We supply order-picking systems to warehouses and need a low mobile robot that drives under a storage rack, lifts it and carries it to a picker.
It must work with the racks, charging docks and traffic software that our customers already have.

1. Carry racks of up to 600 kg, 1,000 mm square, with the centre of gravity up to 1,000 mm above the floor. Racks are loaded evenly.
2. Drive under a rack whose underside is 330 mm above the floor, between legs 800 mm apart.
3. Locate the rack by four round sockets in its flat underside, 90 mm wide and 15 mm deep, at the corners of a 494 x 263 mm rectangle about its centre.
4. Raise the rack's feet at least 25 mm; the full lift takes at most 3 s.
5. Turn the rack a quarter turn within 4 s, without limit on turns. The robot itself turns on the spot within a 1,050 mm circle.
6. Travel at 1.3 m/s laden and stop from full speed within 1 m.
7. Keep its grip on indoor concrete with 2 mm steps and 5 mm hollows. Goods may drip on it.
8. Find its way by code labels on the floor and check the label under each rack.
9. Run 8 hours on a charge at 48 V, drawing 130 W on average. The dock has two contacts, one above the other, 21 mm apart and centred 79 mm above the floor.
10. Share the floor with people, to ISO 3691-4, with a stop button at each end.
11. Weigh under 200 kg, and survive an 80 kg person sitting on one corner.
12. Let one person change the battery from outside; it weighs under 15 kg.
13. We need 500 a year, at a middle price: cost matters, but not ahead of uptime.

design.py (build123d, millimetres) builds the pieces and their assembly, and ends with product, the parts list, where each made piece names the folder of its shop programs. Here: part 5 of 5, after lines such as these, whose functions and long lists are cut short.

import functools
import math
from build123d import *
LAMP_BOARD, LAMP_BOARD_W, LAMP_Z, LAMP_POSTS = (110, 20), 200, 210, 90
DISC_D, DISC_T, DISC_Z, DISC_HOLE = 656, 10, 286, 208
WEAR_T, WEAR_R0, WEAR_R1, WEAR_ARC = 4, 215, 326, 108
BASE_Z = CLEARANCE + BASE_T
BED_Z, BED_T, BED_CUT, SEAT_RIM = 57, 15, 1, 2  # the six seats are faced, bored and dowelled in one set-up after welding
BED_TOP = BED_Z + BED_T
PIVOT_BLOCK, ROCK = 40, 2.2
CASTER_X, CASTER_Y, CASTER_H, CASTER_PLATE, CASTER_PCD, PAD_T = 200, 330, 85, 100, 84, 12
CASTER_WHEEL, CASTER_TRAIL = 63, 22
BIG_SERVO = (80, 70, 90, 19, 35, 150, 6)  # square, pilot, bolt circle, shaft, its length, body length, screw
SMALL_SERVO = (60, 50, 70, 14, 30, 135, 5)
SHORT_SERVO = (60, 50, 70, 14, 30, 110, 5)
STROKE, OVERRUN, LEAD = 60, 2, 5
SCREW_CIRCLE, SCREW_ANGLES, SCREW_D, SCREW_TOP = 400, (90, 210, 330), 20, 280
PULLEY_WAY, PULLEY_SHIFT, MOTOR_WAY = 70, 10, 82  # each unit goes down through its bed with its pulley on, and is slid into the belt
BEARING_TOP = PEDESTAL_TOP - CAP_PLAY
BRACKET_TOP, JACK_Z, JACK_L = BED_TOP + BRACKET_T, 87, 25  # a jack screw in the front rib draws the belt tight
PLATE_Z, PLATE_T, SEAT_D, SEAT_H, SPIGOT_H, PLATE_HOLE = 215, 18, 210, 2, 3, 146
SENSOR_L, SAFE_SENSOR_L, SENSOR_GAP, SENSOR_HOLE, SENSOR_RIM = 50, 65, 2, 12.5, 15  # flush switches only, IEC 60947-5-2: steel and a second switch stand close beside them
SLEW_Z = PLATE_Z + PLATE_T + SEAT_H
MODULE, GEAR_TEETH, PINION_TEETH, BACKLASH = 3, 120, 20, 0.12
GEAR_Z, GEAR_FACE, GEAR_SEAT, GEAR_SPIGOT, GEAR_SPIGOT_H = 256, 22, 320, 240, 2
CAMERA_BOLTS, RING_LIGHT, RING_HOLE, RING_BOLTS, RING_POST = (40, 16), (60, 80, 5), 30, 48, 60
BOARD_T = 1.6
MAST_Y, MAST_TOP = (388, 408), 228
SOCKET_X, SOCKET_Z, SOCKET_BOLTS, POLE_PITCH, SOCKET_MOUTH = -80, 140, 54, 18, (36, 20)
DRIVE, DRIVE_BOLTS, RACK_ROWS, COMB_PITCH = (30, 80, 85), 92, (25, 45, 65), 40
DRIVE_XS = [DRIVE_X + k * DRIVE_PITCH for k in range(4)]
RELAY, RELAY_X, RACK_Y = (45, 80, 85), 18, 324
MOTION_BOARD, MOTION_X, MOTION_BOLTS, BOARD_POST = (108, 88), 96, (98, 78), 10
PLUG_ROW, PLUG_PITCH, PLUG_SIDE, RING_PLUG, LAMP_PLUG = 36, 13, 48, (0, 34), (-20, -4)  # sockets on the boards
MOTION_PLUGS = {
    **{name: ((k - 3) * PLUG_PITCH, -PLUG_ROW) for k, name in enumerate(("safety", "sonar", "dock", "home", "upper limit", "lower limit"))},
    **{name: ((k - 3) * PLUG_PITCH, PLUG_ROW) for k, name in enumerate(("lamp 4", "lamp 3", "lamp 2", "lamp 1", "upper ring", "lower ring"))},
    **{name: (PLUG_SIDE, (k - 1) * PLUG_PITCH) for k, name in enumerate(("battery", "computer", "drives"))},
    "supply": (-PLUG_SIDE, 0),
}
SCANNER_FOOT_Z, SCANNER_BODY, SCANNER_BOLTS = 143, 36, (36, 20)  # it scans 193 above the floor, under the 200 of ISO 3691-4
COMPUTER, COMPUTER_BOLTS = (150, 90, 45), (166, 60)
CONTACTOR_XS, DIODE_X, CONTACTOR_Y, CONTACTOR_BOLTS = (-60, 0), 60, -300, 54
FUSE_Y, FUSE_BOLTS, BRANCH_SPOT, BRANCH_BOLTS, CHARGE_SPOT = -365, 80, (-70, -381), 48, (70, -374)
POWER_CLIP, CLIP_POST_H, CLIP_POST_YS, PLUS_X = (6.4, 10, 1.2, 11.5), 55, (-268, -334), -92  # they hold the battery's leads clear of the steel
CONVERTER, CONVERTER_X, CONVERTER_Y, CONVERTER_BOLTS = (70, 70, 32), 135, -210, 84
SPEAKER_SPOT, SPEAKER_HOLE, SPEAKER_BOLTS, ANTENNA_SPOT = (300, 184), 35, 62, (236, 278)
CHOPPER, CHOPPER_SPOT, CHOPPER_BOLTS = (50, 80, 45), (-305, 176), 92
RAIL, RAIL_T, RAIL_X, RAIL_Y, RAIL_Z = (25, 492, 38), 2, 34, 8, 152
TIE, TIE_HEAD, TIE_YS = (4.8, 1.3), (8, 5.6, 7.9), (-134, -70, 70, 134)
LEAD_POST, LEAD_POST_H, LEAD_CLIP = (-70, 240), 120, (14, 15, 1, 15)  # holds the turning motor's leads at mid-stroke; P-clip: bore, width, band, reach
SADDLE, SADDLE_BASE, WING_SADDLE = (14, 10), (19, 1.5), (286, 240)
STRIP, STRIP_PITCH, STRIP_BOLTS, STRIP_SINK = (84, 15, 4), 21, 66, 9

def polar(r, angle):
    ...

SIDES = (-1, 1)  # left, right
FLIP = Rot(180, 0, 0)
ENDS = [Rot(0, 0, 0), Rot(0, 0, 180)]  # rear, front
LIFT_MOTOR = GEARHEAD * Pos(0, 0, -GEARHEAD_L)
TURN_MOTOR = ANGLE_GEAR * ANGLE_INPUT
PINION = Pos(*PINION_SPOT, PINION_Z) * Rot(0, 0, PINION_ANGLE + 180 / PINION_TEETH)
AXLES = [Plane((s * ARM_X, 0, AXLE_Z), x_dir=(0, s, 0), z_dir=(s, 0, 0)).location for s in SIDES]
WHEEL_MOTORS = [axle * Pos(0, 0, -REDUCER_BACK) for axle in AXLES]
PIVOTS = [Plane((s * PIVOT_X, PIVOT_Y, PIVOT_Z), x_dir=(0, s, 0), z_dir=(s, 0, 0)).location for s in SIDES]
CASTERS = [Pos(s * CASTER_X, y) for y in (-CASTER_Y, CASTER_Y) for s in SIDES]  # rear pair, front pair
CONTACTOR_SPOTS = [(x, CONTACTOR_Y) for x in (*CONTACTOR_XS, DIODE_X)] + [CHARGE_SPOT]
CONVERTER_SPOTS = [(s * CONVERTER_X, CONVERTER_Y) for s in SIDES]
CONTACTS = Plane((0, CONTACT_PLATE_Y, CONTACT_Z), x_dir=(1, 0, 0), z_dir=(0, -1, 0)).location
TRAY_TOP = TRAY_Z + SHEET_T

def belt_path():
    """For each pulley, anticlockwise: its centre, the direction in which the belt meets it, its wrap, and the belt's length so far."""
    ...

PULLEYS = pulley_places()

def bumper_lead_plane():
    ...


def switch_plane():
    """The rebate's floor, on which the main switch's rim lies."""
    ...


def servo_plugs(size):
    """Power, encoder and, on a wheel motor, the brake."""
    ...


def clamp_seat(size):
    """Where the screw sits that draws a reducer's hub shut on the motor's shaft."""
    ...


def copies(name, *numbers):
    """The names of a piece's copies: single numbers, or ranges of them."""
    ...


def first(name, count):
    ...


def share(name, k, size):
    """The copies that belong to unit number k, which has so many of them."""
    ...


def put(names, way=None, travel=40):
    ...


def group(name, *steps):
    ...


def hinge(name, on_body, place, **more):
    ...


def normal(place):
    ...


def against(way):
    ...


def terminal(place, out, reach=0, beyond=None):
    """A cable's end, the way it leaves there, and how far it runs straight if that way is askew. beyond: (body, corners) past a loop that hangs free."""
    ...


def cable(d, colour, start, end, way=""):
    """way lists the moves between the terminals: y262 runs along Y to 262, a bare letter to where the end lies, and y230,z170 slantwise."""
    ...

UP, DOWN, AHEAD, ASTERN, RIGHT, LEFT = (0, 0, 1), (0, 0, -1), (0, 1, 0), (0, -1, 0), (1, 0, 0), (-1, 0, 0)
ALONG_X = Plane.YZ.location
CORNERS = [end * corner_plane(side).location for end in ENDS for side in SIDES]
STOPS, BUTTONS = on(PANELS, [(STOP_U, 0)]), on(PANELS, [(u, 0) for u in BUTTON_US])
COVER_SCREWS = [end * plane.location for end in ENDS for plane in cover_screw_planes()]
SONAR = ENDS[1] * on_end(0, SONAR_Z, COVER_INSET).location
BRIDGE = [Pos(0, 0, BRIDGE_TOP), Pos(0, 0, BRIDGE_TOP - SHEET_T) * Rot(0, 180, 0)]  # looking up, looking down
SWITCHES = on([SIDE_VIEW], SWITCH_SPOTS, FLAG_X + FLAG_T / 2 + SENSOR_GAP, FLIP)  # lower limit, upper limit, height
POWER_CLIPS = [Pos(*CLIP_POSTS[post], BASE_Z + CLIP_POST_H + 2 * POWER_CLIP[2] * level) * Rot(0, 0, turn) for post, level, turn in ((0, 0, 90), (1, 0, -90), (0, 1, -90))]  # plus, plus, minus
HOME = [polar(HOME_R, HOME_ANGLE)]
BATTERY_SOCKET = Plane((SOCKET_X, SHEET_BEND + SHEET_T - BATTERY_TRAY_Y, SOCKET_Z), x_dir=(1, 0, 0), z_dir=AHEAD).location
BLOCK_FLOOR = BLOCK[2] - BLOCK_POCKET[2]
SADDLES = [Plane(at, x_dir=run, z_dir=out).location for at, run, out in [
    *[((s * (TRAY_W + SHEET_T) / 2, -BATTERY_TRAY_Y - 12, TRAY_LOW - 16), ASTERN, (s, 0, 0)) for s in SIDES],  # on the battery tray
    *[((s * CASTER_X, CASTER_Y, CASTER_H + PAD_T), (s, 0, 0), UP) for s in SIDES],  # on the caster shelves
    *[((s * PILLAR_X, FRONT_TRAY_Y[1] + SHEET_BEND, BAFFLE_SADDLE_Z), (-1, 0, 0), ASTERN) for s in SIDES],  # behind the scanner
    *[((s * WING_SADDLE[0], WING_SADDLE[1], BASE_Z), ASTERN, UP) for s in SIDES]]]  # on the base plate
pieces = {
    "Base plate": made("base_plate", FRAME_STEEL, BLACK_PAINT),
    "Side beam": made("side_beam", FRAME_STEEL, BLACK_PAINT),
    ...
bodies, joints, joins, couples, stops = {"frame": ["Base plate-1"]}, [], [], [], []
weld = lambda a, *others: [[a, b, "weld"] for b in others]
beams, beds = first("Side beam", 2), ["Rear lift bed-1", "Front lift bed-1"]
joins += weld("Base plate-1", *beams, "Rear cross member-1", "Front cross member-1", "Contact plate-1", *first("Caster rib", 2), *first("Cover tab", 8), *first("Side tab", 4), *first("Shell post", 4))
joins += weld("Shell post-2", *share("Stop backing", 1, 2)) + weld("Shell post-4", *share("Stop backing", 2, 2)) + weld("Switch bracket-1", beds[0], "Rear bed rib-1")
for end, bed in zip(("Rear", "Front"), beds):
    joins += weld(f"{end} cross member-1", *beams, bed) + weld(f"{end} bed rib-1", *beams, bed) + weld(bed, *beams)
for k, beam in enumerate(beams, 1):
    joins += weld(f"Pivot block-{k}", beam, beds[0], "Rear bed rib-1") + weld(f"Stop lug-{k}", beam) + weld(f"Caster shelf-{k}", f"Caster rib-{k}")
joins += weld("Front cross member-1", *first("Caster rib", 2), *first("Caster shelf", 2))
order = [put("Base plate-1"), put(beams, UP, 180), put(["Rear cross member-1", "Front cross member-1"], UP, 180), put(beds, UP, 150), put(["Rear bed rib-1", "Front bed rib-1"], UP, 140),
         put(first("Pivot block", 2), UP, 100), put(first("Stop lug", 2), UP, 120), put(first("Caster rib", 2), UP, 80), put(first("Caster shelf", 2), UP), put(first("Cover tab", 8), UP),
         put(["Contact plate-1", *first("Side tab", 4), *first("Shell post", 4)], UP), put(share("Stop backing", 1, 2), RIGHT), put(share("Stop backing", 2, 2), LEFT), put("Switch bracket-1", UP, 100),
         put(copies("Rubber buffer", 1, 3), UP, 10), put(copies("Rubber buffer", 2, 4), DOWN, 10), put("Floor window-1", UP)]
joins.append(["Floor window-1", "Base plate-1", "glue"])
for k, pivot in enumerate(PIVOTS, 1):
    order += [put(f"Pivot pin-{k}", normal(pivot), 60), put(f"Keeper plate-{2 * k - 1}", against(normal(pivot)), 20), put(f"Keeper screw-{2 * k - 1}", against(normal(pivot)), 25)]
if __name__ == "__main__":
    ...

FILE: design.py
    # Casters: the rear pair rides on the rockers
    for k, (place, carrier) in enumerate(zip(CASTERS, ("left rocker", "right rocker", "frame", "frame")), 1):
        bodies[f"caster {k} swivel"], bodies[f"caster {k} wheels"] = copies("Caster fork", k), copies("Caster wheels", k)
        joints += [hinge(f"caster {k} swivel", carrier, place * Pos(0, 0, CASTER_H - 10)),
                   hinge(f"caster {k} wheels", f"caster {k} swivel", place * Pos(0, CASTER_TRAIL, CASTER_WHEEL / 2) * ALONG_X)]
    caster_steps = lambda k: [put([f"Caster {part}-{k}" for part in ("plate", "fork", "wheels")], DOWN, 100), put(share("Caster screw", k, 4), UP)]
    order += caster_steps(3) + caster_steps(4)

    # Guide posts, belt, screw units and lift motor
    for k in (1, 2, 3):
        joins.append([f"Stop sleeve-{k}", f"Post socket-{k}", "rests"])
        order += [group(f"post {k}", put(f"Post socket-{k}"), put(f"Guide post-{k}", UP, 50), put(f"Post screw-{k}", DOWN)),
                  put(f"@post {k}", UP), put(share("Socket screw", k, 4), UP), put(f"Stop sleeve-{k}", UP, 220)]
    order.append({"put": ["Lift belt-1"], "in_place": "threaded"})  # through the opening between the beds, and spread out under them
    for k, (place, angle) in enumerate(zip(PULLEYS[:3], SCREW_ANGLES), 1):
        bodies[f"screw {k}"] = [f"{name}-{k}" for name in ("Ball screw", "Bearing spacer", "Lock nut", "Screw pulley", "Taper bush")] + share("Screw pulley set screw", k, 2) + share("Screw bearing inner ring", k, 2)
        joints.append(hinge(f"screw {k}", "frame", place * Pos(0, 0, BEARING_TOP)))
        couples.append({"follows": f"screw {k}", "drive": "lift", "ratio": -360 / LEAD, "between": [f"Ball screw-{k}", f"Ball nut-{k}"], "unit": True})
        order += [group(f"spindle {k}", put([f"Ball screw-{k}", f"Ball nut-{k}"]), put(f"Nut sleeve-{k}", UP, 120), put(share("Ball nut screw", k, 6), DOWN)),
                  group(f"screw unit {k}", put(f"Screw pedestal-{k}"),
                        *[put([f"Screw bearing outer ring-{n}", f"Screw bearing inner ring-{n}"], UP) for n in (2 * k - 1, 2 * k)],
                        put(f"Bearing cap-{k}", UP), put(share("Bearing cap screw", k, 4), UP), put(f"@spindle {k}", UP, 80), put(f"Bearing spacer-{k}", DOWN, 50), put(f"Lock nut-{k}", DOWN, 50),
                        put([f"Screw pulley-{k}", f"Taper bush-{k}"], DOWN), put(f"Screw pulley set screw-{2 * k - 1}", DOWN)),  # finger-tight: the screw still turns in its bush
                  {"put": [f"@screw unit {k}"], "path": [[0, 0, BED_CUT], [*polar(-PULLEY_SHIFT, angle), 0], [0, 0, 60]]}, put(share("Pedestal dowel", k, 2), UP), put(share("Pedestal screw", k, 4), UP)]
        joins += [[pin, beds[k == 1], "press"] for pin in share("Pedestal dowel", k, 2)] + [[f"Taper bush-{k}", f"Ball screw-{k}", "clamp"]]
    unit = lambda name, k=1: [f"{name} reducer {part}-{k}" for part in ("housing", "output", "input")]
    motor = lambda name, k=1: [f"{name} motor {part}-{k}" for part in ("case", "rotor")]
    slack = [*polar(-6, belt_path()[3][1] + belt_path()[3][2] / 2), 0]
    order += [group("lift drive", put("Lift motor bracket-1"), put(unit("Lift"), UP, 50), put(first("Lift reducer screw", 4), DOWN), put(motor("Lift"), UP), put(first("Lift motor screw", 4), UP, 140),
                    put("Lift clamp screw-1", normal(LIFT_MOTOR * clamp_seat(SMALL_SERVO))), put("Motor pulley-1", DOWN), put("Motor pulley set screw-1", normal(PULLEYS[3] * ALONG_X))),
              {"put": ["@lift drive"], "path": [slack, [0, 0, 60]]}, put(first("Bracket washer", 4), UP), put(first("Bracket screw", 4), UP),
              group("jack screw", put("Jack screw-1"), put("Jack screw nut-1", AHEAD, 25)), put("@jack screw", ASTERN, 20)]
    bodies["lift pulley"] = ["Lift reducer output-1", "Motor pulley-1", "Motor pulley set screw-1"]
    bodies["lift rotor"] = ["Lift motor rotor-1", "Lift reducer input-1", "Lift clamp screw-1"]
    joins.append(["Lift reducer input-1", "Lift motor rotor-1", "clamp"])
    joints += [hinge("lift pulley", "frame", PULLEYS[3] * Pos(0, 0, BRACKET_TOP)), hinge("lift rotor", "frame", LIFT_MOTOR * FLIP)]
    couples += [{"follows": f"screw {k}", "drive": "screw 1", "between": [f"Screw pulley-{k}", "Screw pulley-1"], "belt": "Lift belt-1"} for k in (2, 3)]
    couples += [{"follows": "lift pulley", "drive": "screw 1", "between": ["Motor pulley-1", "Screw pulley-1"], "belt": "Lift belt-1"},
                {"follows": "lift rotor", "drive": "lift pulley", "ratio": 10, "between": ["Lift reducer input-1", "Lift reducer output-1"], "unit": True}]

    # Rockers with their wheel drives
    for k, (side, pivot, axle) in enumerate(zip(("left", "right"), PIVOTS, AXLES), 1):
        out, rocker, wheel = normal(axle), f"{side} rocker", f"{side} wheel"
        bodies[rocker] = ([f"{name}-{k}" for name in ("Rocker arm", "Pivot tube", "Caster pad", "Caster plate", "Wheel reducer housing", "Wheel motor case")]
                          + share("Pivot bush", k, 2) + share("Caster screw", k, 4) + share("Wheel reducer screw", k, 8) + share("Wheel motor screw", k, 4))
        bodies[wheel] = [f"{name}-{k}" for name in ("Wheel reducer output", "Wheel hub", "Tyre")] + share("Wheel screw", k, 8)
        bodies[f"{side} rotor"] = [f"Wheel motor rotor-{k}", f"Wheel reducer input-{k}", f"Wheel clamp screw-{k}"]
        joins += weld(f"Rocker arm-{k}", f"Pivot tube-{k}", f"Caster pad-{k}") + [[bush, f"Pivot tube-{k}", "press"] for bush in share("Pivot bush", k, 2)]
        joins += [[f"Tyre-{k}", f"Wheel hub-{k}", "overmould"], [f"Wheel reducer input-{k}", f"Wheel motor rotor-{k}", "clamp"]]
        joints += [hinge(rocker, "frame", Pos(pivot.position) * ALONG_X, range=[-ROCK, ROCK], holds_by="load"),  # the floor sets it, under wheel and caster
                   hinge(wheel, rocker, Pos(axle.position) * ALONG_X), hinge(f"{side} rotor", rocker, Pos(axle.position) * ALONG_X)]
        stops += [{"joint": rocker, "at": angle, "between": [f"Rocker arm-{k}", buffer]} for angle, buffer in zip((-ROCK, ROCK), share("Rubber buffer", k, 2))]
        couples.append({"follows": f"{side} rotor", "drive": wheel, "ratio": 20, "between": [f"Wheel reducer input-{k}", f"Wheel reducer output-{k}"], "unit": True})
        order += [group(wheel, put(f"Wheel hub-{k}"), put(f"Tyre-{k}", out, 60)),
                  group(rocker, put(f"Rocker arm-{k}"), put(f"Pivot tube-{k}", out), put(f"Caster pad-{k}", against(out)), put(f"Pivot bush-{2 * k - 1}", against(out)), put(f"Pivot bush-{2 * k}", out),
                        put(unit("Wheel", k), against(out), 60), put(share("Wheel reducer screw", k, 8), against(out), 60), put(motor("Wheel", k), against(out)),
                        put(share("Wheel motor screw", k, 4), against(out), 160), put(f"Wheel clamp screw-{k}", UP, 55)),
                  put(f"@{rocker}", out, 320), put(f"Keeper plate-{2 * k}", out), put(f"Keeper screw-{2 * k}", out), *caster_steps(k), put(f"@{wheel}", out, 90), put(share("Wheel screw", k, 8), out)]

    # Camera bridge and the electrics on the base plate
    ring_light_steps = lambda k, way: [put(f"{name}-{k}", way) for name in ("Lens filter", "Ring light board", "Polariser frame", "Ring polariser")] + [put(share("Ring light screw", k, 4), way)]
    order += [group("camera bridge", put("Camera bridge-1"), put("Camera-1", UP), put(share("Camera screw", 1, 2), UP), put("Camera-2", DOWN, 120), put(share("Camera screw", 2, 2), DOWN, 120),
                    put(first("Upper ring post", 4), UP), put(first("Lower ring post", 4), DOWN, 120), *ring_light_steps(1, UP), *ring_light_steps(2, DOWN)),
              put(first("Bridge pillar", 3) + first("Clip post", 2), UP),
              put([*first("Limit switch", 2), "Height switch-1"], RIGHT), put([*copies("Limit switch nut", 1, 3), "Height switch nut-1"], RIGHT, 50), put([*copies("Limit switch nut", 2, 4), "Height switch nut-2"], LEFT, 20),
              put([*first("Contactor", 2), "Charge contactor-1", "Charge diode-1", "Main fuse-1", "Branch fuse-1", "Converter 24 V-1", "Converter 12 V-1", "Computer-1", "Speaker-1", "Brake chopper-1", *first("Antenna", 2)], UP, 80),
              put(first("Contactor screw", 8) + first("Fuse screw", 2) + first("Branch fuse screw", 2) + first("Converter screw", 4) + first("Computer screw", 4)
                  + first("Speaker screw", 2) + first("Chopper screw", 2), UP),
              put(first("Battery lead clip", 2), UP), put("Battery lead clip-3", UP), put(first("Battery lead screw", 2), UP),
              group("charging contacts", put("Contact block-1"), put(first("Contact strip", 2), ASTERN), put(first("Contact strip screw", 4), ASTERN),
                    put(first("Terminal sleeve", 4), AHEAD), put(first("Terminal washer", 4), AHEAD), put(first("Terminal nut", 4), AHEAD)),
              put("@charging contacts", ASTERN), put(first("Contact block screw", 2), ASTERN)]

    # Harness rails
    order += [put(first("Rail pillar", 4) + ["Lead post-1"], UP), put(first("Harness rail", 2), UP, 5), put(first("Rail screw", 4), UP), put("Lead clip-1", UP), put("Lead clip screw-1", UP),
              {"put": first("Rail cable tie", 8), "in_place": "tied"}]  # drawn shut round the ready-made harness, which is laid in here
    joins += [[tie, f"Harness rail-{k}", "tie"] for k in (1, 2) for tie in share("Rail cable tie", k, 4)]

    # Lift plate with the turning drive
    bodies["lift"] = (["Lift plate-1", "Limit flag-1", "Slewing bearing inner ring-1", "Turn reducer housing-1", "Turn motor case-1", "Home switch-1"] + first("Ball nut", 3) + first("Nut sleeve", 3)
                      + first("Ball nut screw", 18) + first("Sleeve screw", 9) + first("Guide bush", 3) + first("Guide bush ring", 3) + first("Guide bush screw", 12) + first("Flag screw", 2) + first("Inner ring screw", 12)
                      + ["Turn drive plate-1"] + first("Drive plate washer", 4) + first("Drive plate screw", 4) + first("Turn reducer screw", 4) + first("Turn motor screw", 4) + first("Home switch nut", 2))
    bodies["turntable"] = (["Turntable disc-1", "Slewing bearing outer ring-1", "Ring gear-1", "Light diffuser-1", "Camera window-1", "Turntable skirt-1"] + first("Outer ring screw", 12) + first("Disc screw", 4)
                           + first("Skirt screw", 6) + first("Wear plate", 2) + first("Wear plate screw", 4) + first("Locating cone", 4) + first("Cone screw", 4))
    bodies["pinion"] = ["Pinion-1", "Turn reducer output-1", "Pinion washer-1", "Pinion screw-1"]
    bodies["turn rotor"] = ["Turn motor rotor-1", "Turn reducer input-1", "Turn clamp screw-1"]
    joins.append(["Turn reducer input-1", "Turn motor rotor-1", "clamp"])
    joints += [{"name": "lift", "type": "slide", "on": "frame", "moves": "lift", "at": [0, 0, PLATE_Z], "axis": list(UP), "range": [-OVERRUN, STROKE + OVERRUN]},
               hinge("turntable", "lift", Pos(0, 0, SLEW_Z)), hinge("pinion", "lift", PINION), hinge("turn rotor", "lift", TURN_MOTOR)]
    stops += [{"joint": "lift", "at": -OVERRUN, "between": ["Guide bush-1", "Stop sleeve-1"]}, {"joint": "lift", "at": STROKE + OVERRUN, "between": ["Guide bush-1", "Stop cap-1"]}]
    couples += [{"follows": "pinion", "drive": "turntable", "ratio": -GEAR_TEETH / PINION_TEETH, "between": ["Pinion-1", "Ring gear-1"]},
                {"follows": "turn rotor", "drive": "pinion", "ratio": 50, "between": ["Turn reducer input-1", "Turn reducer output-1"], "unit": True}]
    behind_motor = against(normal(TURN_MOTOR))
    # The plate is set down level on its three stop sleeves. Each ball screw, still loose in its pulley, is turned until its sleeve meets the plate; with the belt tight, the taper bushes are then locked from below.
    # The screws of guide bushes and sleeves go in finger-tight. The lift is run up and down so that each finds its post or spindle, and they are then tightened from above.
    order += [group("turn drive", put(unit("Turn")), put(motor("Turn"), behind_motor), put(first("Turn motor screw", 4), behind_motor, 140), put("Turn clamp screw-1", AHEAD),
                    put("Turn drive plate-1", UP), put(first("Turn reducer screw", 4), UP)),
              group("slewing ring", put("Ring gear-1"), put(["Slewing bearing outer ring-1", "Slewing bearing inner ring-1"], DOWN), put(first("Outer ring screw", 12), DOWN, 50)),
              group("lift plate", put("Lift plate-1"), put(first("Guide bush", 3), DOWN), put(first("Guide bush ring", 3), DOWN, 70), put(first("Guide bush screw", 12), UP),
                    put("@turn drive", AHEAD, 90), put(first("Drive plate washer", 4), UP), put(first("Drive plate screw", 4), UP), put("Home switch-1", UP), put("Home switch nut-1", UP),
                    put("Home switch nut-2", DOWN), put("@slewing ring", UP), put(first("Inner ring screw", 12), DOWN), put("Pinion-1", UP), put("Pinion washer-1", UP), put("Pinion screw-1", UP),
                    put("Limit flag-1", DOWN), put(first("Flag screw", 2), DOWN)),
              put("@lift plate", UP, 240), put(first("Sleeve screw", 9), UP, 60), put(copies("Screw pulley set screw", 2, 4, 6), DOWN), put(first("Pulley cover", 4), DOWN), put(first("Pulley cover screw", 12), DOWN),
              put(first("Stop cap", 3), UP), put(first("Stop cap screw", 3), UP), put("@camera bridge", UP, 220), put(first("Bridge screw", 3), UP, 160)]

    # Trays and battery
    order += [put(first("Tray pillar", 4), UP), put(first("Shelf pillar", 4), UP),
              group("battery tray", put("Battery tray-1"), put(first("Battery clinch nut", 2), AHEAD, 5), put(first("Socket clinch nut", 2), ASTERN, 5),
                    put(["Battery socket-1", *first("Battery socket contact", 2)], AHEAD), put(first("Battery socket screw", 2), AHEAD)),
              group("electronics tray", put("Electronics tray-1"), put(first("Rack clinch nut", 10), DOWN, 5), put("Grommet-1", AHEAD),
                    put("Laser scanner-1", AHEAD), put(first("Scanner screw", 4), ASTERN), put([*first("Servo drive", 4), "Safety relay-1"], UP, 130),
                    put(first("Rack screw", 10), UP, 130), put(["Supply bus plug-1", "Control bus plug-1"], UP), put(first("Board post", 4), UP)),
              {"put": ["@battery tray"], "path": [[0, -10, 0], [0, 0, 180]]}, put(["@electronics tray"], UP, 180), put(first("Tray screw", 8), UP), put("Motion board-1", UP), put(first("Motion board screw", 4), UP),
              put("Battery-1", ASTERN, 190), put(first("Battery screw", 2), ASTERN)]
    # The clinch nuts are squeezed in until the sheet flows into their groove
    joins += [[nut, "Battery tray-1", "press"] for nut in first("Battery clinch nut", 2) + first("Socket clinch nut", 2)]
    joins += [[nut, "Electronics tray-1", "press"] for nut in first("Rack clinch nut", 10)]
    joins.append(["Grommet-1", "Electronics tray-1", "snap"])
    joins += [[f"{kind} bus plug-1", drive, "press"] for kind in ("Supply", "Control") for drive in first("Servo drive", 4)]  # plugged in, and held by its spring contacts
    for n, (place, carrier) in enumerate(zip(SADDLES, 2 * ["Battery tray-1"] + first("Caster shelf", 2) + 2 * ["Electronics tray-1"] + 2 * ["Base plate-1"]), 1):
        joins.append([f"Wire saddle-{n}", carrier, "glue"])
        if carrier == "Electronics tray-1":  # these come down between the drives and the scanner's flange
            order.append({"put": [f"Wire saddle-{n}"], "path": [[0, -3, 0], [0, 0, 60]]})
        else:
            order.append(put(f"Wire saddle-{n}", normal(place), 10))
    order += [group("drip lid", put("Drip lid-1"), put(first("Lid clinch nut", 2), ASTERN, 5)), put("@drip lid", UP, 80), put(first("Lid screw", 2), AHEAD)]
    joins += [[nut, "Drip lid-1", "press"] for nut in first("Lid clinch nut", 2)]

    # End covers with their lamps and controls
    for k, (end, way) in enumerate((("Rear", ASTERN), ("Front", AHEAD)), 1):
        cover, out = f"{end} cover-1", normal(STOPS[k - 1])
        steps = [put(cover), put(f"Switch strip-{k}", way), put(f"Bumper-{k}", way)]
        joins += [[f"{name}-{k}", cover, "glue"] for name in ("Switch strip", "Bumper")]
        for n, lens in ((2 * k - 1, f"Left lamp lens-{k}"), (2 * k, f"Right lamp lens-{k}")):
            inward = against(normal(CORNERS[n - 1]))
            joins.append([lens, cover, "glue"])
            steps += [put(lens, inward), put(f"Lamp board-{n}", inward), put(share("Lamp board screw", n, 2), inward)]
        steps += [put([f"Emergency stop body-{k}", f"Emergency stop head-{k}"], out), put(f"Emergency stop nut-{k}", against(out)), put(f"Emergency stop contacts-{k}", against(out))]
        bodies[f"{end.lower()} stop"] = [f"Emergency stop head-{k}"]
        joints.append({"name": f"{end.lower()} stop", "type": "slide", "on": "frame", "moves": f"{end.lower()} stop", "at": list(STOPS[k - 1].position), "axis": against(out), "range": [0, 5]})
        for n in (2 * k - 1, 2 * k):
            steps += [put([f"Push button body-{n}", f"Push button cap-{n}"], out), put(f"Push button nut-{n}", against(out))]
            bodies[f"button {n}"] = [f"Push button cap-{n}"]
            joints.append({"name": f"button {n}", "type": "slide", "on": "frame", "moves": f"button {n}", "at": list(BUTTONS[n - 1].position), "axis": against(out), "range": [0, 2.5]})
        steps += [put("Main switch-1", normal(switch_plane().location))] if k == 1 else [put("Sonar-1", normal(SONAR)), put("Scanner sill-1", ASTERN)]
        order += [group(f"{end.lower()} cover", *steps), put(f"@{end.lower()} cover", way, 240)]
        order += [put(f"Cover screw-{n}", normal(COVER_SCREWS[n - 1])) for n in range(4 * k - 3, 4 * k + 1)]
    joins += [["Main switch-1", "Rear cover-1", "snap"], ["Sonar-1", "Front cover-1", "glue"], ["Scanner sill-1", "Front cover-1", "glue"], ["Camera window-1", "Light diffuser-1", "glue"]]
    joins += [[magnet, "Battery door-1", "glue"] for magnet in first("Door magnet", 4)]
    joins += [[magnet, "Battery tray-1", "magnet"] for magnet in first("Door magnet", 4)]

    # Top shell, disc and door
    joins += [[rail, "Top shell-1", "glue"] for rail in first("Shell rail", 2)]  # the side buffers, squeezed 0.4, keep its tongues against their tabs
    order += [put(share("Side buffer", 1, 2), RIGHT, 10), put(share("Side buffer", 2, 2), LEFT, 10),
              group("top shell", put("Top shell-1"), put("Shell rail-1", LEFT), put("Shell rail-2", RIGHT)),
              put("@top shell", UP, 300), put(first("Shell screw", 4), UP), group("diffuser", put("Light diffuser-1"), put("Camera window-1", DOWN)), put("@diffuser", UP),
              group("disc", put("Turntable disc-1"), put("Turntable skirt-1", DOWN), put(first("Skirt screw", 6), DOWN, 70), put(first("Wear plate", 2), UP), put(first("Wear plate screw", 4), UP),
                    put(first("Locating cone", 4), UP), put(first("Cone screw", 4), UP)),
              put("@disc", UP, 80), put(first("Disc screw", 4), UP),
              group("door", put("Battery door-1"), put(first("Door magnet", 4), AHEAD)), put("@door", ASTERN)]

    # Terminals of the wiring
    RACK_TOP = TRAY_TOP + DRIVE[2]
    pack = lambda x, z: terminal(BATTERY_SOCKET * Pos(x, -z, 22), AHEAD)
    fuse = lambda side, reach=0: terminal((side * 22, FUSE_Y, BASE_Z + 31), UP, reach)
    fuse_tap = lambda way, reach=0: terminal(Vector(22, FUSE_Y, BASE_Z + 30) + Vector(way) * 5, way, reach)
    branch = lambda side, way, reach=0: terminal(Vector(BRANCH_SPOT[0], BRANCH_SPOT[1] + side * 11, BASE_Z + 26) + Vector(way) * 4, way, reach)
    stud = lambda k, side, reach=0: terminal(Pos(*CONTACTOR_SPOTS[k - 1]) * Pos(0, side * 11, BASE_Z + 47), UP, reach)
    coil = lambda k: terminal(Pos(*CONTACTOR_SPOTS[k - 1]) * Pos(14, 0, BASE_Z + 41), UP)
    CHARGE = len(CONTACTOR_SPOTS)
    charge_in = terminal(Pos(*CHARGE_SPOT) * Pos(-5, -11, BASE_Z + 46), LEFT)
    plus_z, minus_z = (clip.position.Z + POWER_CLIP[0] / 2 + POWER_CLIP[2] for clip in POWER_CLIPS[1:])
    diode = lambda side: terminal((DIODE_X, CONTACTOR_Y + side * 11, BASE_Z + 34), UP)
    diode_status = terminal((DIODE_X + 20, CONTACTOR_Y, BASE_Z + 13), RIGHT)
    strip = lambda side: terminal(CONTACTS * Pos(side * STRIP_BOLTS / 2, side * STRIP_PITCH / 2, BLOCK_FLOOR + STRIP[2] - 20), AHEAD)
    supply = lambda k, x, y: terminal((CONVERTER_SPOTS[k][0] + x, CONVERTER_Y + y, BED_TOP + CONVERTER[2]), UP)
    bus = lambda x: terminal((DRIVE_XS[1] + x, RACK_Y - COMB_PITCH / 2 - 12, RACK_TOP + 7), ASTERN)
    bus_outlet = terminal((DRIVE_XS[0] - 12, RACK_Y - COMB_PITCH / 2, RACK_TOP + 7), LEFT)
    controls = lambda y: terminal((DRIVE_XS[-1] + 12, RACK_Y + COMB_PITCH / 2 + y, RACK_TOP + 7), RIGHT)
    rack = lambda x, row: terminal((x, RACK_Y - DRIVE[1] / 2 - 1, TRAY_TOP + RACK_ROWS[row - 1] - 1), ASTERN)
    drive = lambda k, row, x=0: rack(DRIVE_XS[k - 1] + x, row)
    relay = lambda row, column: rack(RELAY_X + 10 * column - 24, row)
    relay_top = lambda x, y: terminal((RELAY_X + x, RACK_Y + y, RACK_TOP), UP)
    board = lambda name: terminal(Pos(MOTION_X, RACK_Y, TRAY_TOP + BOARD_POST + BOARD_T) * Pos(*MOTION_PLUGS[name]), UP)
    computer = lambda side, y: terminal((side * COMPUTER[0] / 2, RACK_Y + y, BASE_Z + 27), (side, 0, 0))
    network = terminal((-16, RACK_Y + COMPUTER[1] / 2, BASE_Z + 27), AHEAD)
    behind = lambda place, spot, reach: terminal(place * Pos(*spot), against(normal(place)), reach)
    lamp = lambda k: behind(CORNERS[k - 1], (LAMP_PLUG[0], LAMP_Z + LAMP_PLUG[1], LAMP_BOARD_W - BOARD_T), 20)
    bumper = lambda k: behind(ENDS[k - 1] * bumper_lead_plane().location, (0, 0, 0), 22)
    stop_button = lambda k: behind(STOPS[k], (5, 0, -45), 16)
    button = lambda k, side, reach: behind(BUTTONS[k - 1], (0, 3 * side, -26), reach)
    ring_light = lambda k: behind(BRIDGE[k], (*RING_PLUG, RING_POST), 0)
    camera_port = lambda k: terminal(BRIDGE[k] * Pos(0, 14.5, 16 + k), BRIDGE[k].y_axis.direction)
    limit = lambda k, length=SENSOR_L: behind(SWITCHES[k], (0, 0, -length), 0)
    antenna_foot = lambda side: terminal((side * ANTENNA_SPOT[0], ANTENNA_SPOT[1], CASTER_H + PAD_T - 8), DOWN)
    scanner, scanner_data = terminal((25, MAST_Y[1], SCANNER_FOOT_Z + 3), RIGHT), terminal((-16, MAST_Y[1] - 6, SCANNER_FOOT_Z), DOWN)

    speaker, chopper = terminal((WING_SADDLE[0], SPEAKER_SPOT[1] + 24, BASE_Z + 7), AHEAD), terminal((-WING_SADDLE[0], CHOPPER_SPOT[1] + CHOPPER[1] / 2, BASE_Z + 7), AHEAD)
    sonar, main_switch = behind(SONAR, (0, 0, -24), 14), terminal(switch_plane().location * Pos(3.9, 0, -14), switch_plane().x_dir, 32)
    home = terminal((72, -96, 144), UP, beyond=("lift", [(*HOME[0], 113), (*HOME[0], GEAR_Z - SENSOR_GAP - SENSOR_L)]))
    motor_plug = lambda place, size, k: (place * Pos(0, size[0] / 2 + 12, servo_plugs(size)[k])).position
    lift_motor = lambda k: terminal(motor_plug(LIFT_MOTOR, SMALL_SERVO, k), LIFT_MOTOR.y_axis.direction, 28)

    def wheel_motor(side, k):
        """The bow between the rail's tie and the plug takes up the rocker's travel."""
        plug, (x, z, back, ahead, rise) = motor_plug(WHEEL_MOTORS[side], BIG_SERVO, k), ((18, 32, 42, 24, 38), (20, 22, 4, 26, 22), (22, 14, 20, 26, 16))[k]
        tie = (SIDES[side] * (RAIL_X + x), RAIL_Y + TIE_YS[2] - 4, RAIL_Z + z)
        return terminal(tie, AHEAD, beyond=(("left rocker", "right rocker")[side], [plug + (-SIDES[side] * back, ahead, rise), plug + (0, 0, rise), plug]))

    def turn_motor(k):
        """The free length between the clip and the plug takes up the lift's stroke."""
        (bore, width, t, reach), plug = LEAD_CLIP, motor_plug(TURN_MOTOR, SHORT_SERVO, k)
        y = LEAD_POST[1] + reach + (-3.2, 3.6)[k]
        return terminal((LEAD_POST[0] - width / 2, y, BED_TOP + LEAD_POST_H + t + bore / 2), RIGHT, beyond=("lift", [(plug.X + 30, y, plug.Z), (plug.X, y, plug.Z), plug]))

    # Red leads and their black returns are single cores with ring lugs or ferrules; all others are sheathed cables with the cores that their device needs.
    # Each cable is drawn as far as its terminal or socket, without its lug or plug
    # Rails, all from the battery (48 V, 24 Ah), which the main switch wakes through its protection board:
    #   48 V, 60 A fuse: through contactors 2 and 1 in series to the drives' supply plug, 10 mm2. The brake chopper on its fused outlet takes what the motors feed back.
    #     Drive 1 feeds the lift, 2 the right wheel, 3 the left wheel, 4 the turntable: 2.5 mm2 to the wheel motors, 1 mm2 to the others, each held to its motor's current.
    #     The charging strips feed the battery through the charge contactor and an ideal diode, 30 A, and are dead to the touch. The contactor's coil is fed by the pack's protection board alone,
    #     and only while the main switch is on: switched off, or with the battery out, a docked robot is dead. The board keeps a reserve for this coil, so that a flat pack still charges.
    #   48 V, 7.5 A branch fuse: both converters.
    #   24 V, 6 A converter: safety controller, the drives' logic, the brakes and the motion board.
    #     Controller inputs: stop buttons, switch strips, scanner, the contactors' mirror contacts, wheel speeds, the height switch, and at each end a reset and a hold-to-release button.
    #     Outputs: a controlled stop and then STO, both contactors, both wheel brakes, and the scanner's field for the speed and the lift's height.
    #     The narrow field needs both channels of the height switch on. The robot travels forward and turns on the spot; astern it only creeps on to its charger, lift down, at 0.04 m/s, and stops within the bumper's travel.
    #     Board inputs: the controller's state, sonar, dock, home and limit switches. Outputs: lamps and ring lights. CAN: drives, computer, battery.
    #     Its plugs differ wherever their pins do: JST VH for the supply, PH for CAN, XH with three pins for inputs and with two for outputs.
    #   12 V, 5 A converter: computer, 1.3 A, with the scanner's Ethernet, the cameras on USB, the antennas and the speaker.
    cables = [
        cable(6, "red", pack(PLUS_X - SOCKET_X, -4), fuse(-1), f"y-200 z{plus_z} y x"),  # battery to fuse
        cable(6, "red", fuse(1, 42), stud(2, -1, 26)),  # fuse to contactor 2
        cable(6, "red", stud(2, 1, 26), stud(1, 1, 26)),  # contactor 2 to 1
        cable(6, "red", stud(1, -1), bus(-17), "z100 y-217 z144 x-65,z157 z186 y-180 x-44,y-151 y178 y188,z189 y228 x y262 y282,z"),  # contactor 1 to the drives
        cable(6, "black", pack(12, 7), bus(-5), "y-206 y-186,z172 y-158 x-46,y-144 y266 x-2 z216 x-34 x-48,z x"),  # return from the drives
        cable(8, "grey", bus_outlet, chopper, "x-191 z120 x z"),  # brake chopper
        cable(6, "red", strip(1), charge_in, "y x,z"),  # charging, plus
        cable(6, "red", stud(CHARGE, 1), diode(-1), "z100 x,y"),  # charge contactor to diode
        cable(6, "red", diode(1), fuse_tap(AHEAD), "z92 x110 y-332 x74 x58,z x"),  # diode to fuse
        cable(6, "black", strip(-1), pack(PLUS_X + 2 * POWER_CLIP[3] - SOCKET_X, -2), f"y-398 x,y-362 y-344 y-320,z{minus_z} y-200 z"),  # charging, minus
        cable(6, "red", fuse_tap(ASTERN), branch(-1, RIGHT), "y x-8 x-22,z"),  # main fuse to branch fuse
        cable(3.4, "grey", pack(0, -8), coil(CHARGE), "y-212 z104 y-315 x y"),  # coil of the charge contactor
        cable(3, "red", branch(1, LEFT), supply(0, 13, -28), "x-89 y-345 x-113 z97 y-309 x-90,y-292 y-238 z122 x"),  # converters, plus
        cable(3, "black", pack(4, -8), supply(0, 25, -28), "y-194 x y-212 y-220,z122 y"),  # converters, minus
        cable(5, "grey", supply(0, -15, -28), supply(1, -15, -28), "z120 y-236,z127 z162 x-44 x-7,z136 x10 x22,y-241 x22 x89,y x"),  # on to the 12 V converter
        cable(6, "grey", supply(0, -23, 28), relay(2, 1), "z x-40 y256 x"),  # 24 V
        cable(4, "grey", supply(0, -11, 28), board("supply"), "z114 y-175,z125 z157 x-53 y159 x-61,y178 y248 y257,z148 y277 x y"),  # 24 V
        cable(4, "grey", supply(1, 21, 28), computer(1, -30), "z184 x43 y260 x90 z104 y z"),  # 12 V
        cable(10, "orange", drive(3, 3), wheel_motor(0, 0), "y200 y160,z"),  # left wheel motor
        cable(6, "green", drive(3, 2, -2), wheel_motor(0, 1), "y178 y164,z"),  # its encoder
        cable(4, "yellow", relay(1, 1), wheel_motor(0, 2), "y258 x-46 z y166 x,y156"),  # its brake
        cable(10, "orange", drive(2, 1, -1), wheel_motor(1, 0), "y240 z234 x-40 x-28,y244 x z162 y192 y170,z"),  # right wheel motor
        cable(6, "green", drive(2, 3, -1), wheel_motor(1, 1), "y279 x-93,y254 y224 z132 x-59 x-33,y236 x-12 x3,z x43 y175 x,y148"),  # its encoder
        cable(4, "yellow", relay(2, 4), wheel_motor(1, 2), "y277 x44,y267 y257 y244,z y181 x,y169"),  # its brake
        cable(7, "orange", drive(1, 1, -4), lift_motor(0), "y247 x-83 x-67,y257 x-46 x-11,z109 x z142 y,z174"),  # lift motor
        cable(6, "green", drive(1, 2), lift_motor(1), "y258 x-82 x-62,y276,z166 x z202 y,z220"),  # its encoder and brake
        cable(7, "orange", drive(4, 2), turn_motor(0), "y x-48,z"),  # turn motor
        cable(6, "green", drive(4, 3), turn_motor(1), "y x-54,z"),  # its encoder and brake
        cable(6, "yellow", relay(2, 2), controls(-6), "y256 z y300 x18,y310 y"),  # 24 V, STO and wheel speeds
        cable(3.4, "purple", board("drives"), controls(6), "z x10 x2,y"),  # CAN
        cable(3.4, "purple", board("computer"), computer(1, -16), "z144 y260 x116 z105 y284 z y"),  # CAN
        cable(3.4, "purple", board("battery"), pack(0, 8), "z140 y280 x102 x94,z152 x-38 y260 y248,z172 y-210 x z"),  # CAN
        cable(3.4, "grey", main_switch, pack(0, 0), "x278,y-315 z123 x163 y-281 y-266,z130 y-176 x-22 x-61,z x"),  # main switch
        cable(5, "yellow", relay(3, 1), coil(1), "y239 x-39 y-241 z143 x,z112 z91 y"),  # coil and mirror contact
        cable(5, "yellow", relay(3, 3), coil(2), "y272 y266,z180 y252 x40,y240 y-194 x50,y-206 y-232 x z96 y"),  # coil and mirror contact
        cable(4, "yellow", relay(1, 2), stop_button(0), "y250 z166 x-40 y-240 x-160 z130 y-288 x,y-298 y-312 y-324,z"),
        cable(4, "yellow", relay_top(16, 26), stop_button(1), "z213 x59 x77,y373,z210 x161 y z190 x,z171"),
        cable(3.4, "yellow", relay(1, 4), bumper(1), "y262 x19,y242 z164 x40,y225 y-168 x161 y-223 z134 y-279 x200 x222,y-267 x248 z x"),
        cable(3.4, "yellow", relay_top(-14, 36), bumper(2), "z213 x-11 x-71,y372,z204 x-140 z136 y267 y258,z119 x z"),
        cable(4, "yellow", relay(1, 3), button(2, 1, 20), "y272 y260,z158 y244 x40,y234 y-216 y-226,z166 y-246 x-160 z138 y-288 y-298,z y"),  # reset and brake release
        cable(4, "yellow", relay_top(16, 34), button(4, 1, 20), "z213 x57 x67,y376,z204 x158 z175 y x188 x200,z"),  # reset and brake release
        cable(3.4, "yellow", button(2, -1, 16), button(1, -1, 16)),  # on to the second button
        cable(3.4, "yellow", button(4, -1, 16), button(3, -1, 16)),  # on to the second button
        cable(5, "yellow", relay(3, 4), scanner, "y262 x70 y292 x48,y304 y354 y372,z y"),  # 24 V, stop outputs and choice of field
        cable(6, "blue", scanner_data, network, "z"),  # Ethernet
        cable(3.4, "yellow", relay(2, 3), board("safety"), "y280 x33,y251 y237 x y"),
        cable(3.4, "grey", board("dock"), diode_status, "z139 x59 y266 x63,y253,z156 y241 x48,y223 y-171 y-190,z165 y-231 x93 z90 y-272 z y"),
        cable(3.4, "grey", board("sonar"), sonar, "z140 y320 x48,y332 y x26 x18,z"),
        cable(3.4, "grey", board("home"), home, "z136 y268,z148 z168 x40 y x"),
        cable(3.4, "grey", board("lower limit"), limit(0), "z156 y264 x71 y200 x56,y184 y-62 x63,y-86 y-102 z118 y,z95 z"),
        cable(3.4, "grey", board("upper limit"), limit(1), "z180 y220 x45 y-47 x61,y-71 y z"),
        cable(4, "yellow", relay(3, 2), limit(2, SAFE_SENSOR_L), "y258 x30,z194 x76 y170 x50,z168 y-65 x68,y z"),  # 24 V and both channels of the height switch
        cable(3.4, "grey", board("lamp 1"), lamp(1), "z160 x60 y240 x44,y230 y-222 y-230,z170 y-248 x-164 z134 y z"),
        cable(3.4, "grey", board("lamp 2"), lamp(2), "z160 y311 x74,y290 y213 x57,y180 y-238 x123 x139,z139 x161 y z"),
        cable(3.4, "grey", board("lamp 3"), lamp(3), "z136 y372,z144 z x146 x158,y352 x216 x224,y"),
        cable(3.4, "grey", board("lamp 4"), lamp(4), "z132 y375,z169 z209 x-102 x-157,y x-157 x-176,z"),
        cable(3.4, "grey", board("upper ring"), ring_light(0), "z185 x84 y292 x38,y259 y154 y104,z195 y78 x y"),
        cable(3.4, "grey", board("lower ring"), ring_light(1), "z145 y335 y315,z134 y314 x101,y290 y273 x-42 z162 y240 x-47,y228 y102 x-71 z113 x y"),
        cable(4, "black", computer(-1, -30), camera_port(0), "x-89 z105 x-31 y270 y241,z116 y148 z x"),
        cable(4, "black", computer(-1, -16), camera_port(1), "x-92 z106 y204 x-64 y171,z162 y158 x-51,y139 y127 x-63,y111 z x,y69"),
        cable(2.5, "black", computer(-1, 20), antenna_foot(-1), "x-96 z104 x-139 x-171,y327 x-258 z78 y x"),
        cable(2.5, "black", computer(1, 20), antenna_foot(1), "x98 z106 x160 x184,y335 x204 x219,z104 x258 z70 y311 x,y294 y"),
        cable(3.4, "grey", computer(1, 2), speaker, "x106 z103 x161 x209,y325 x z"),
    ]

    # Service. The battery comes out through the door, and both fuses are then reached through the window in its tray.
    #   Disc (4 screws): pinion, and both cameras on their bridge, which comes up through the lift plate (3 screws).
    #   Top shell (4 screws more): lift and turning motors, the lifting eyes in the side beams and, under the drip lid (2 screws), drives, safety controller and motion board.
    #   End cover (4 screws more): its lamps and controls, the casters, the computer.
    #   Wheel: off at the side. Rocker with its wheel drive: rear cover, caster and, on the left, the brake chopper off, outer keeper plate off, then off its pin to the side.
    #   Belt: lift down on its stop sleeves, camera bridge out, motor bracket slack, screw pulleys drawn off through the base plate; it passes under the screws' ends and comes up between the rails.
    product = {
        "name": "Shelf-lifting warehouse mobile robot, 600 kg",
        "yearly": 500,
        "pieces": pieces,
        "bodies": bodies,
        "joins": joins,
        "joints": joints,
        "stops": stops,
        "couples": couples,
        "drives": [  # the servo drives limit the current to these figures, which are what reducers and belt bear; they start a laden robot at 0.5 m/s2, a quarter of what would lift its front casters
            {"joint": "left wheel", "by": motor("Wheel", 1), "rated": 45, "peak": 100, "speed": 860, "brake": True},
            {"joint": "right wheel", "by": motor("Wheel", 2), "rated": 45, "peak": 100, "speed": 860, "brake": True},
            {"joint": "lift", "by": motor("Lift"), "rated": 8000, "peak": 9400, "speed": 24, "brake": True},
            {"joint": "turntable", "by": motor("Turn"), "rated": 150, "peak": 230, "speed": 45, "brake": True},
        ],
        "tools": [{"on": "Turntable disc-1", "at": [0, 0, DISC_Z + DISC_T + WEAR_T], "payload_kg": 600}],
        "rolls": {"along": list(AHEAD), "wheels": [["left wheel", "Tyre-1"], ["right wheel", "Tyre-2"]] + [[f"caster {k} wheels", f"Caster wheels-{k}"] for k in (1, 2, 3, 4)]},
        "carries": [{"on": first("Wear plate", 2), "newtons": 5900}],
        "cables": cables,
        "order": order,
        "show": [{"move": {"roll": 400}, "seconds": 1.1}, {"light": True, "seconds": 0.2}, {"move": {"lift": STROKE}, "seconds": 2.5}, {"move": {"turntable": 90}, "seconds": 2},
                 {"move": {"roll": 800}, "seconds": 1.3}],
        "spec": {"size": [700, 900, 313], "grams": 160000, "volts": 48, "watts": 130, "run_hours": 8},
    }
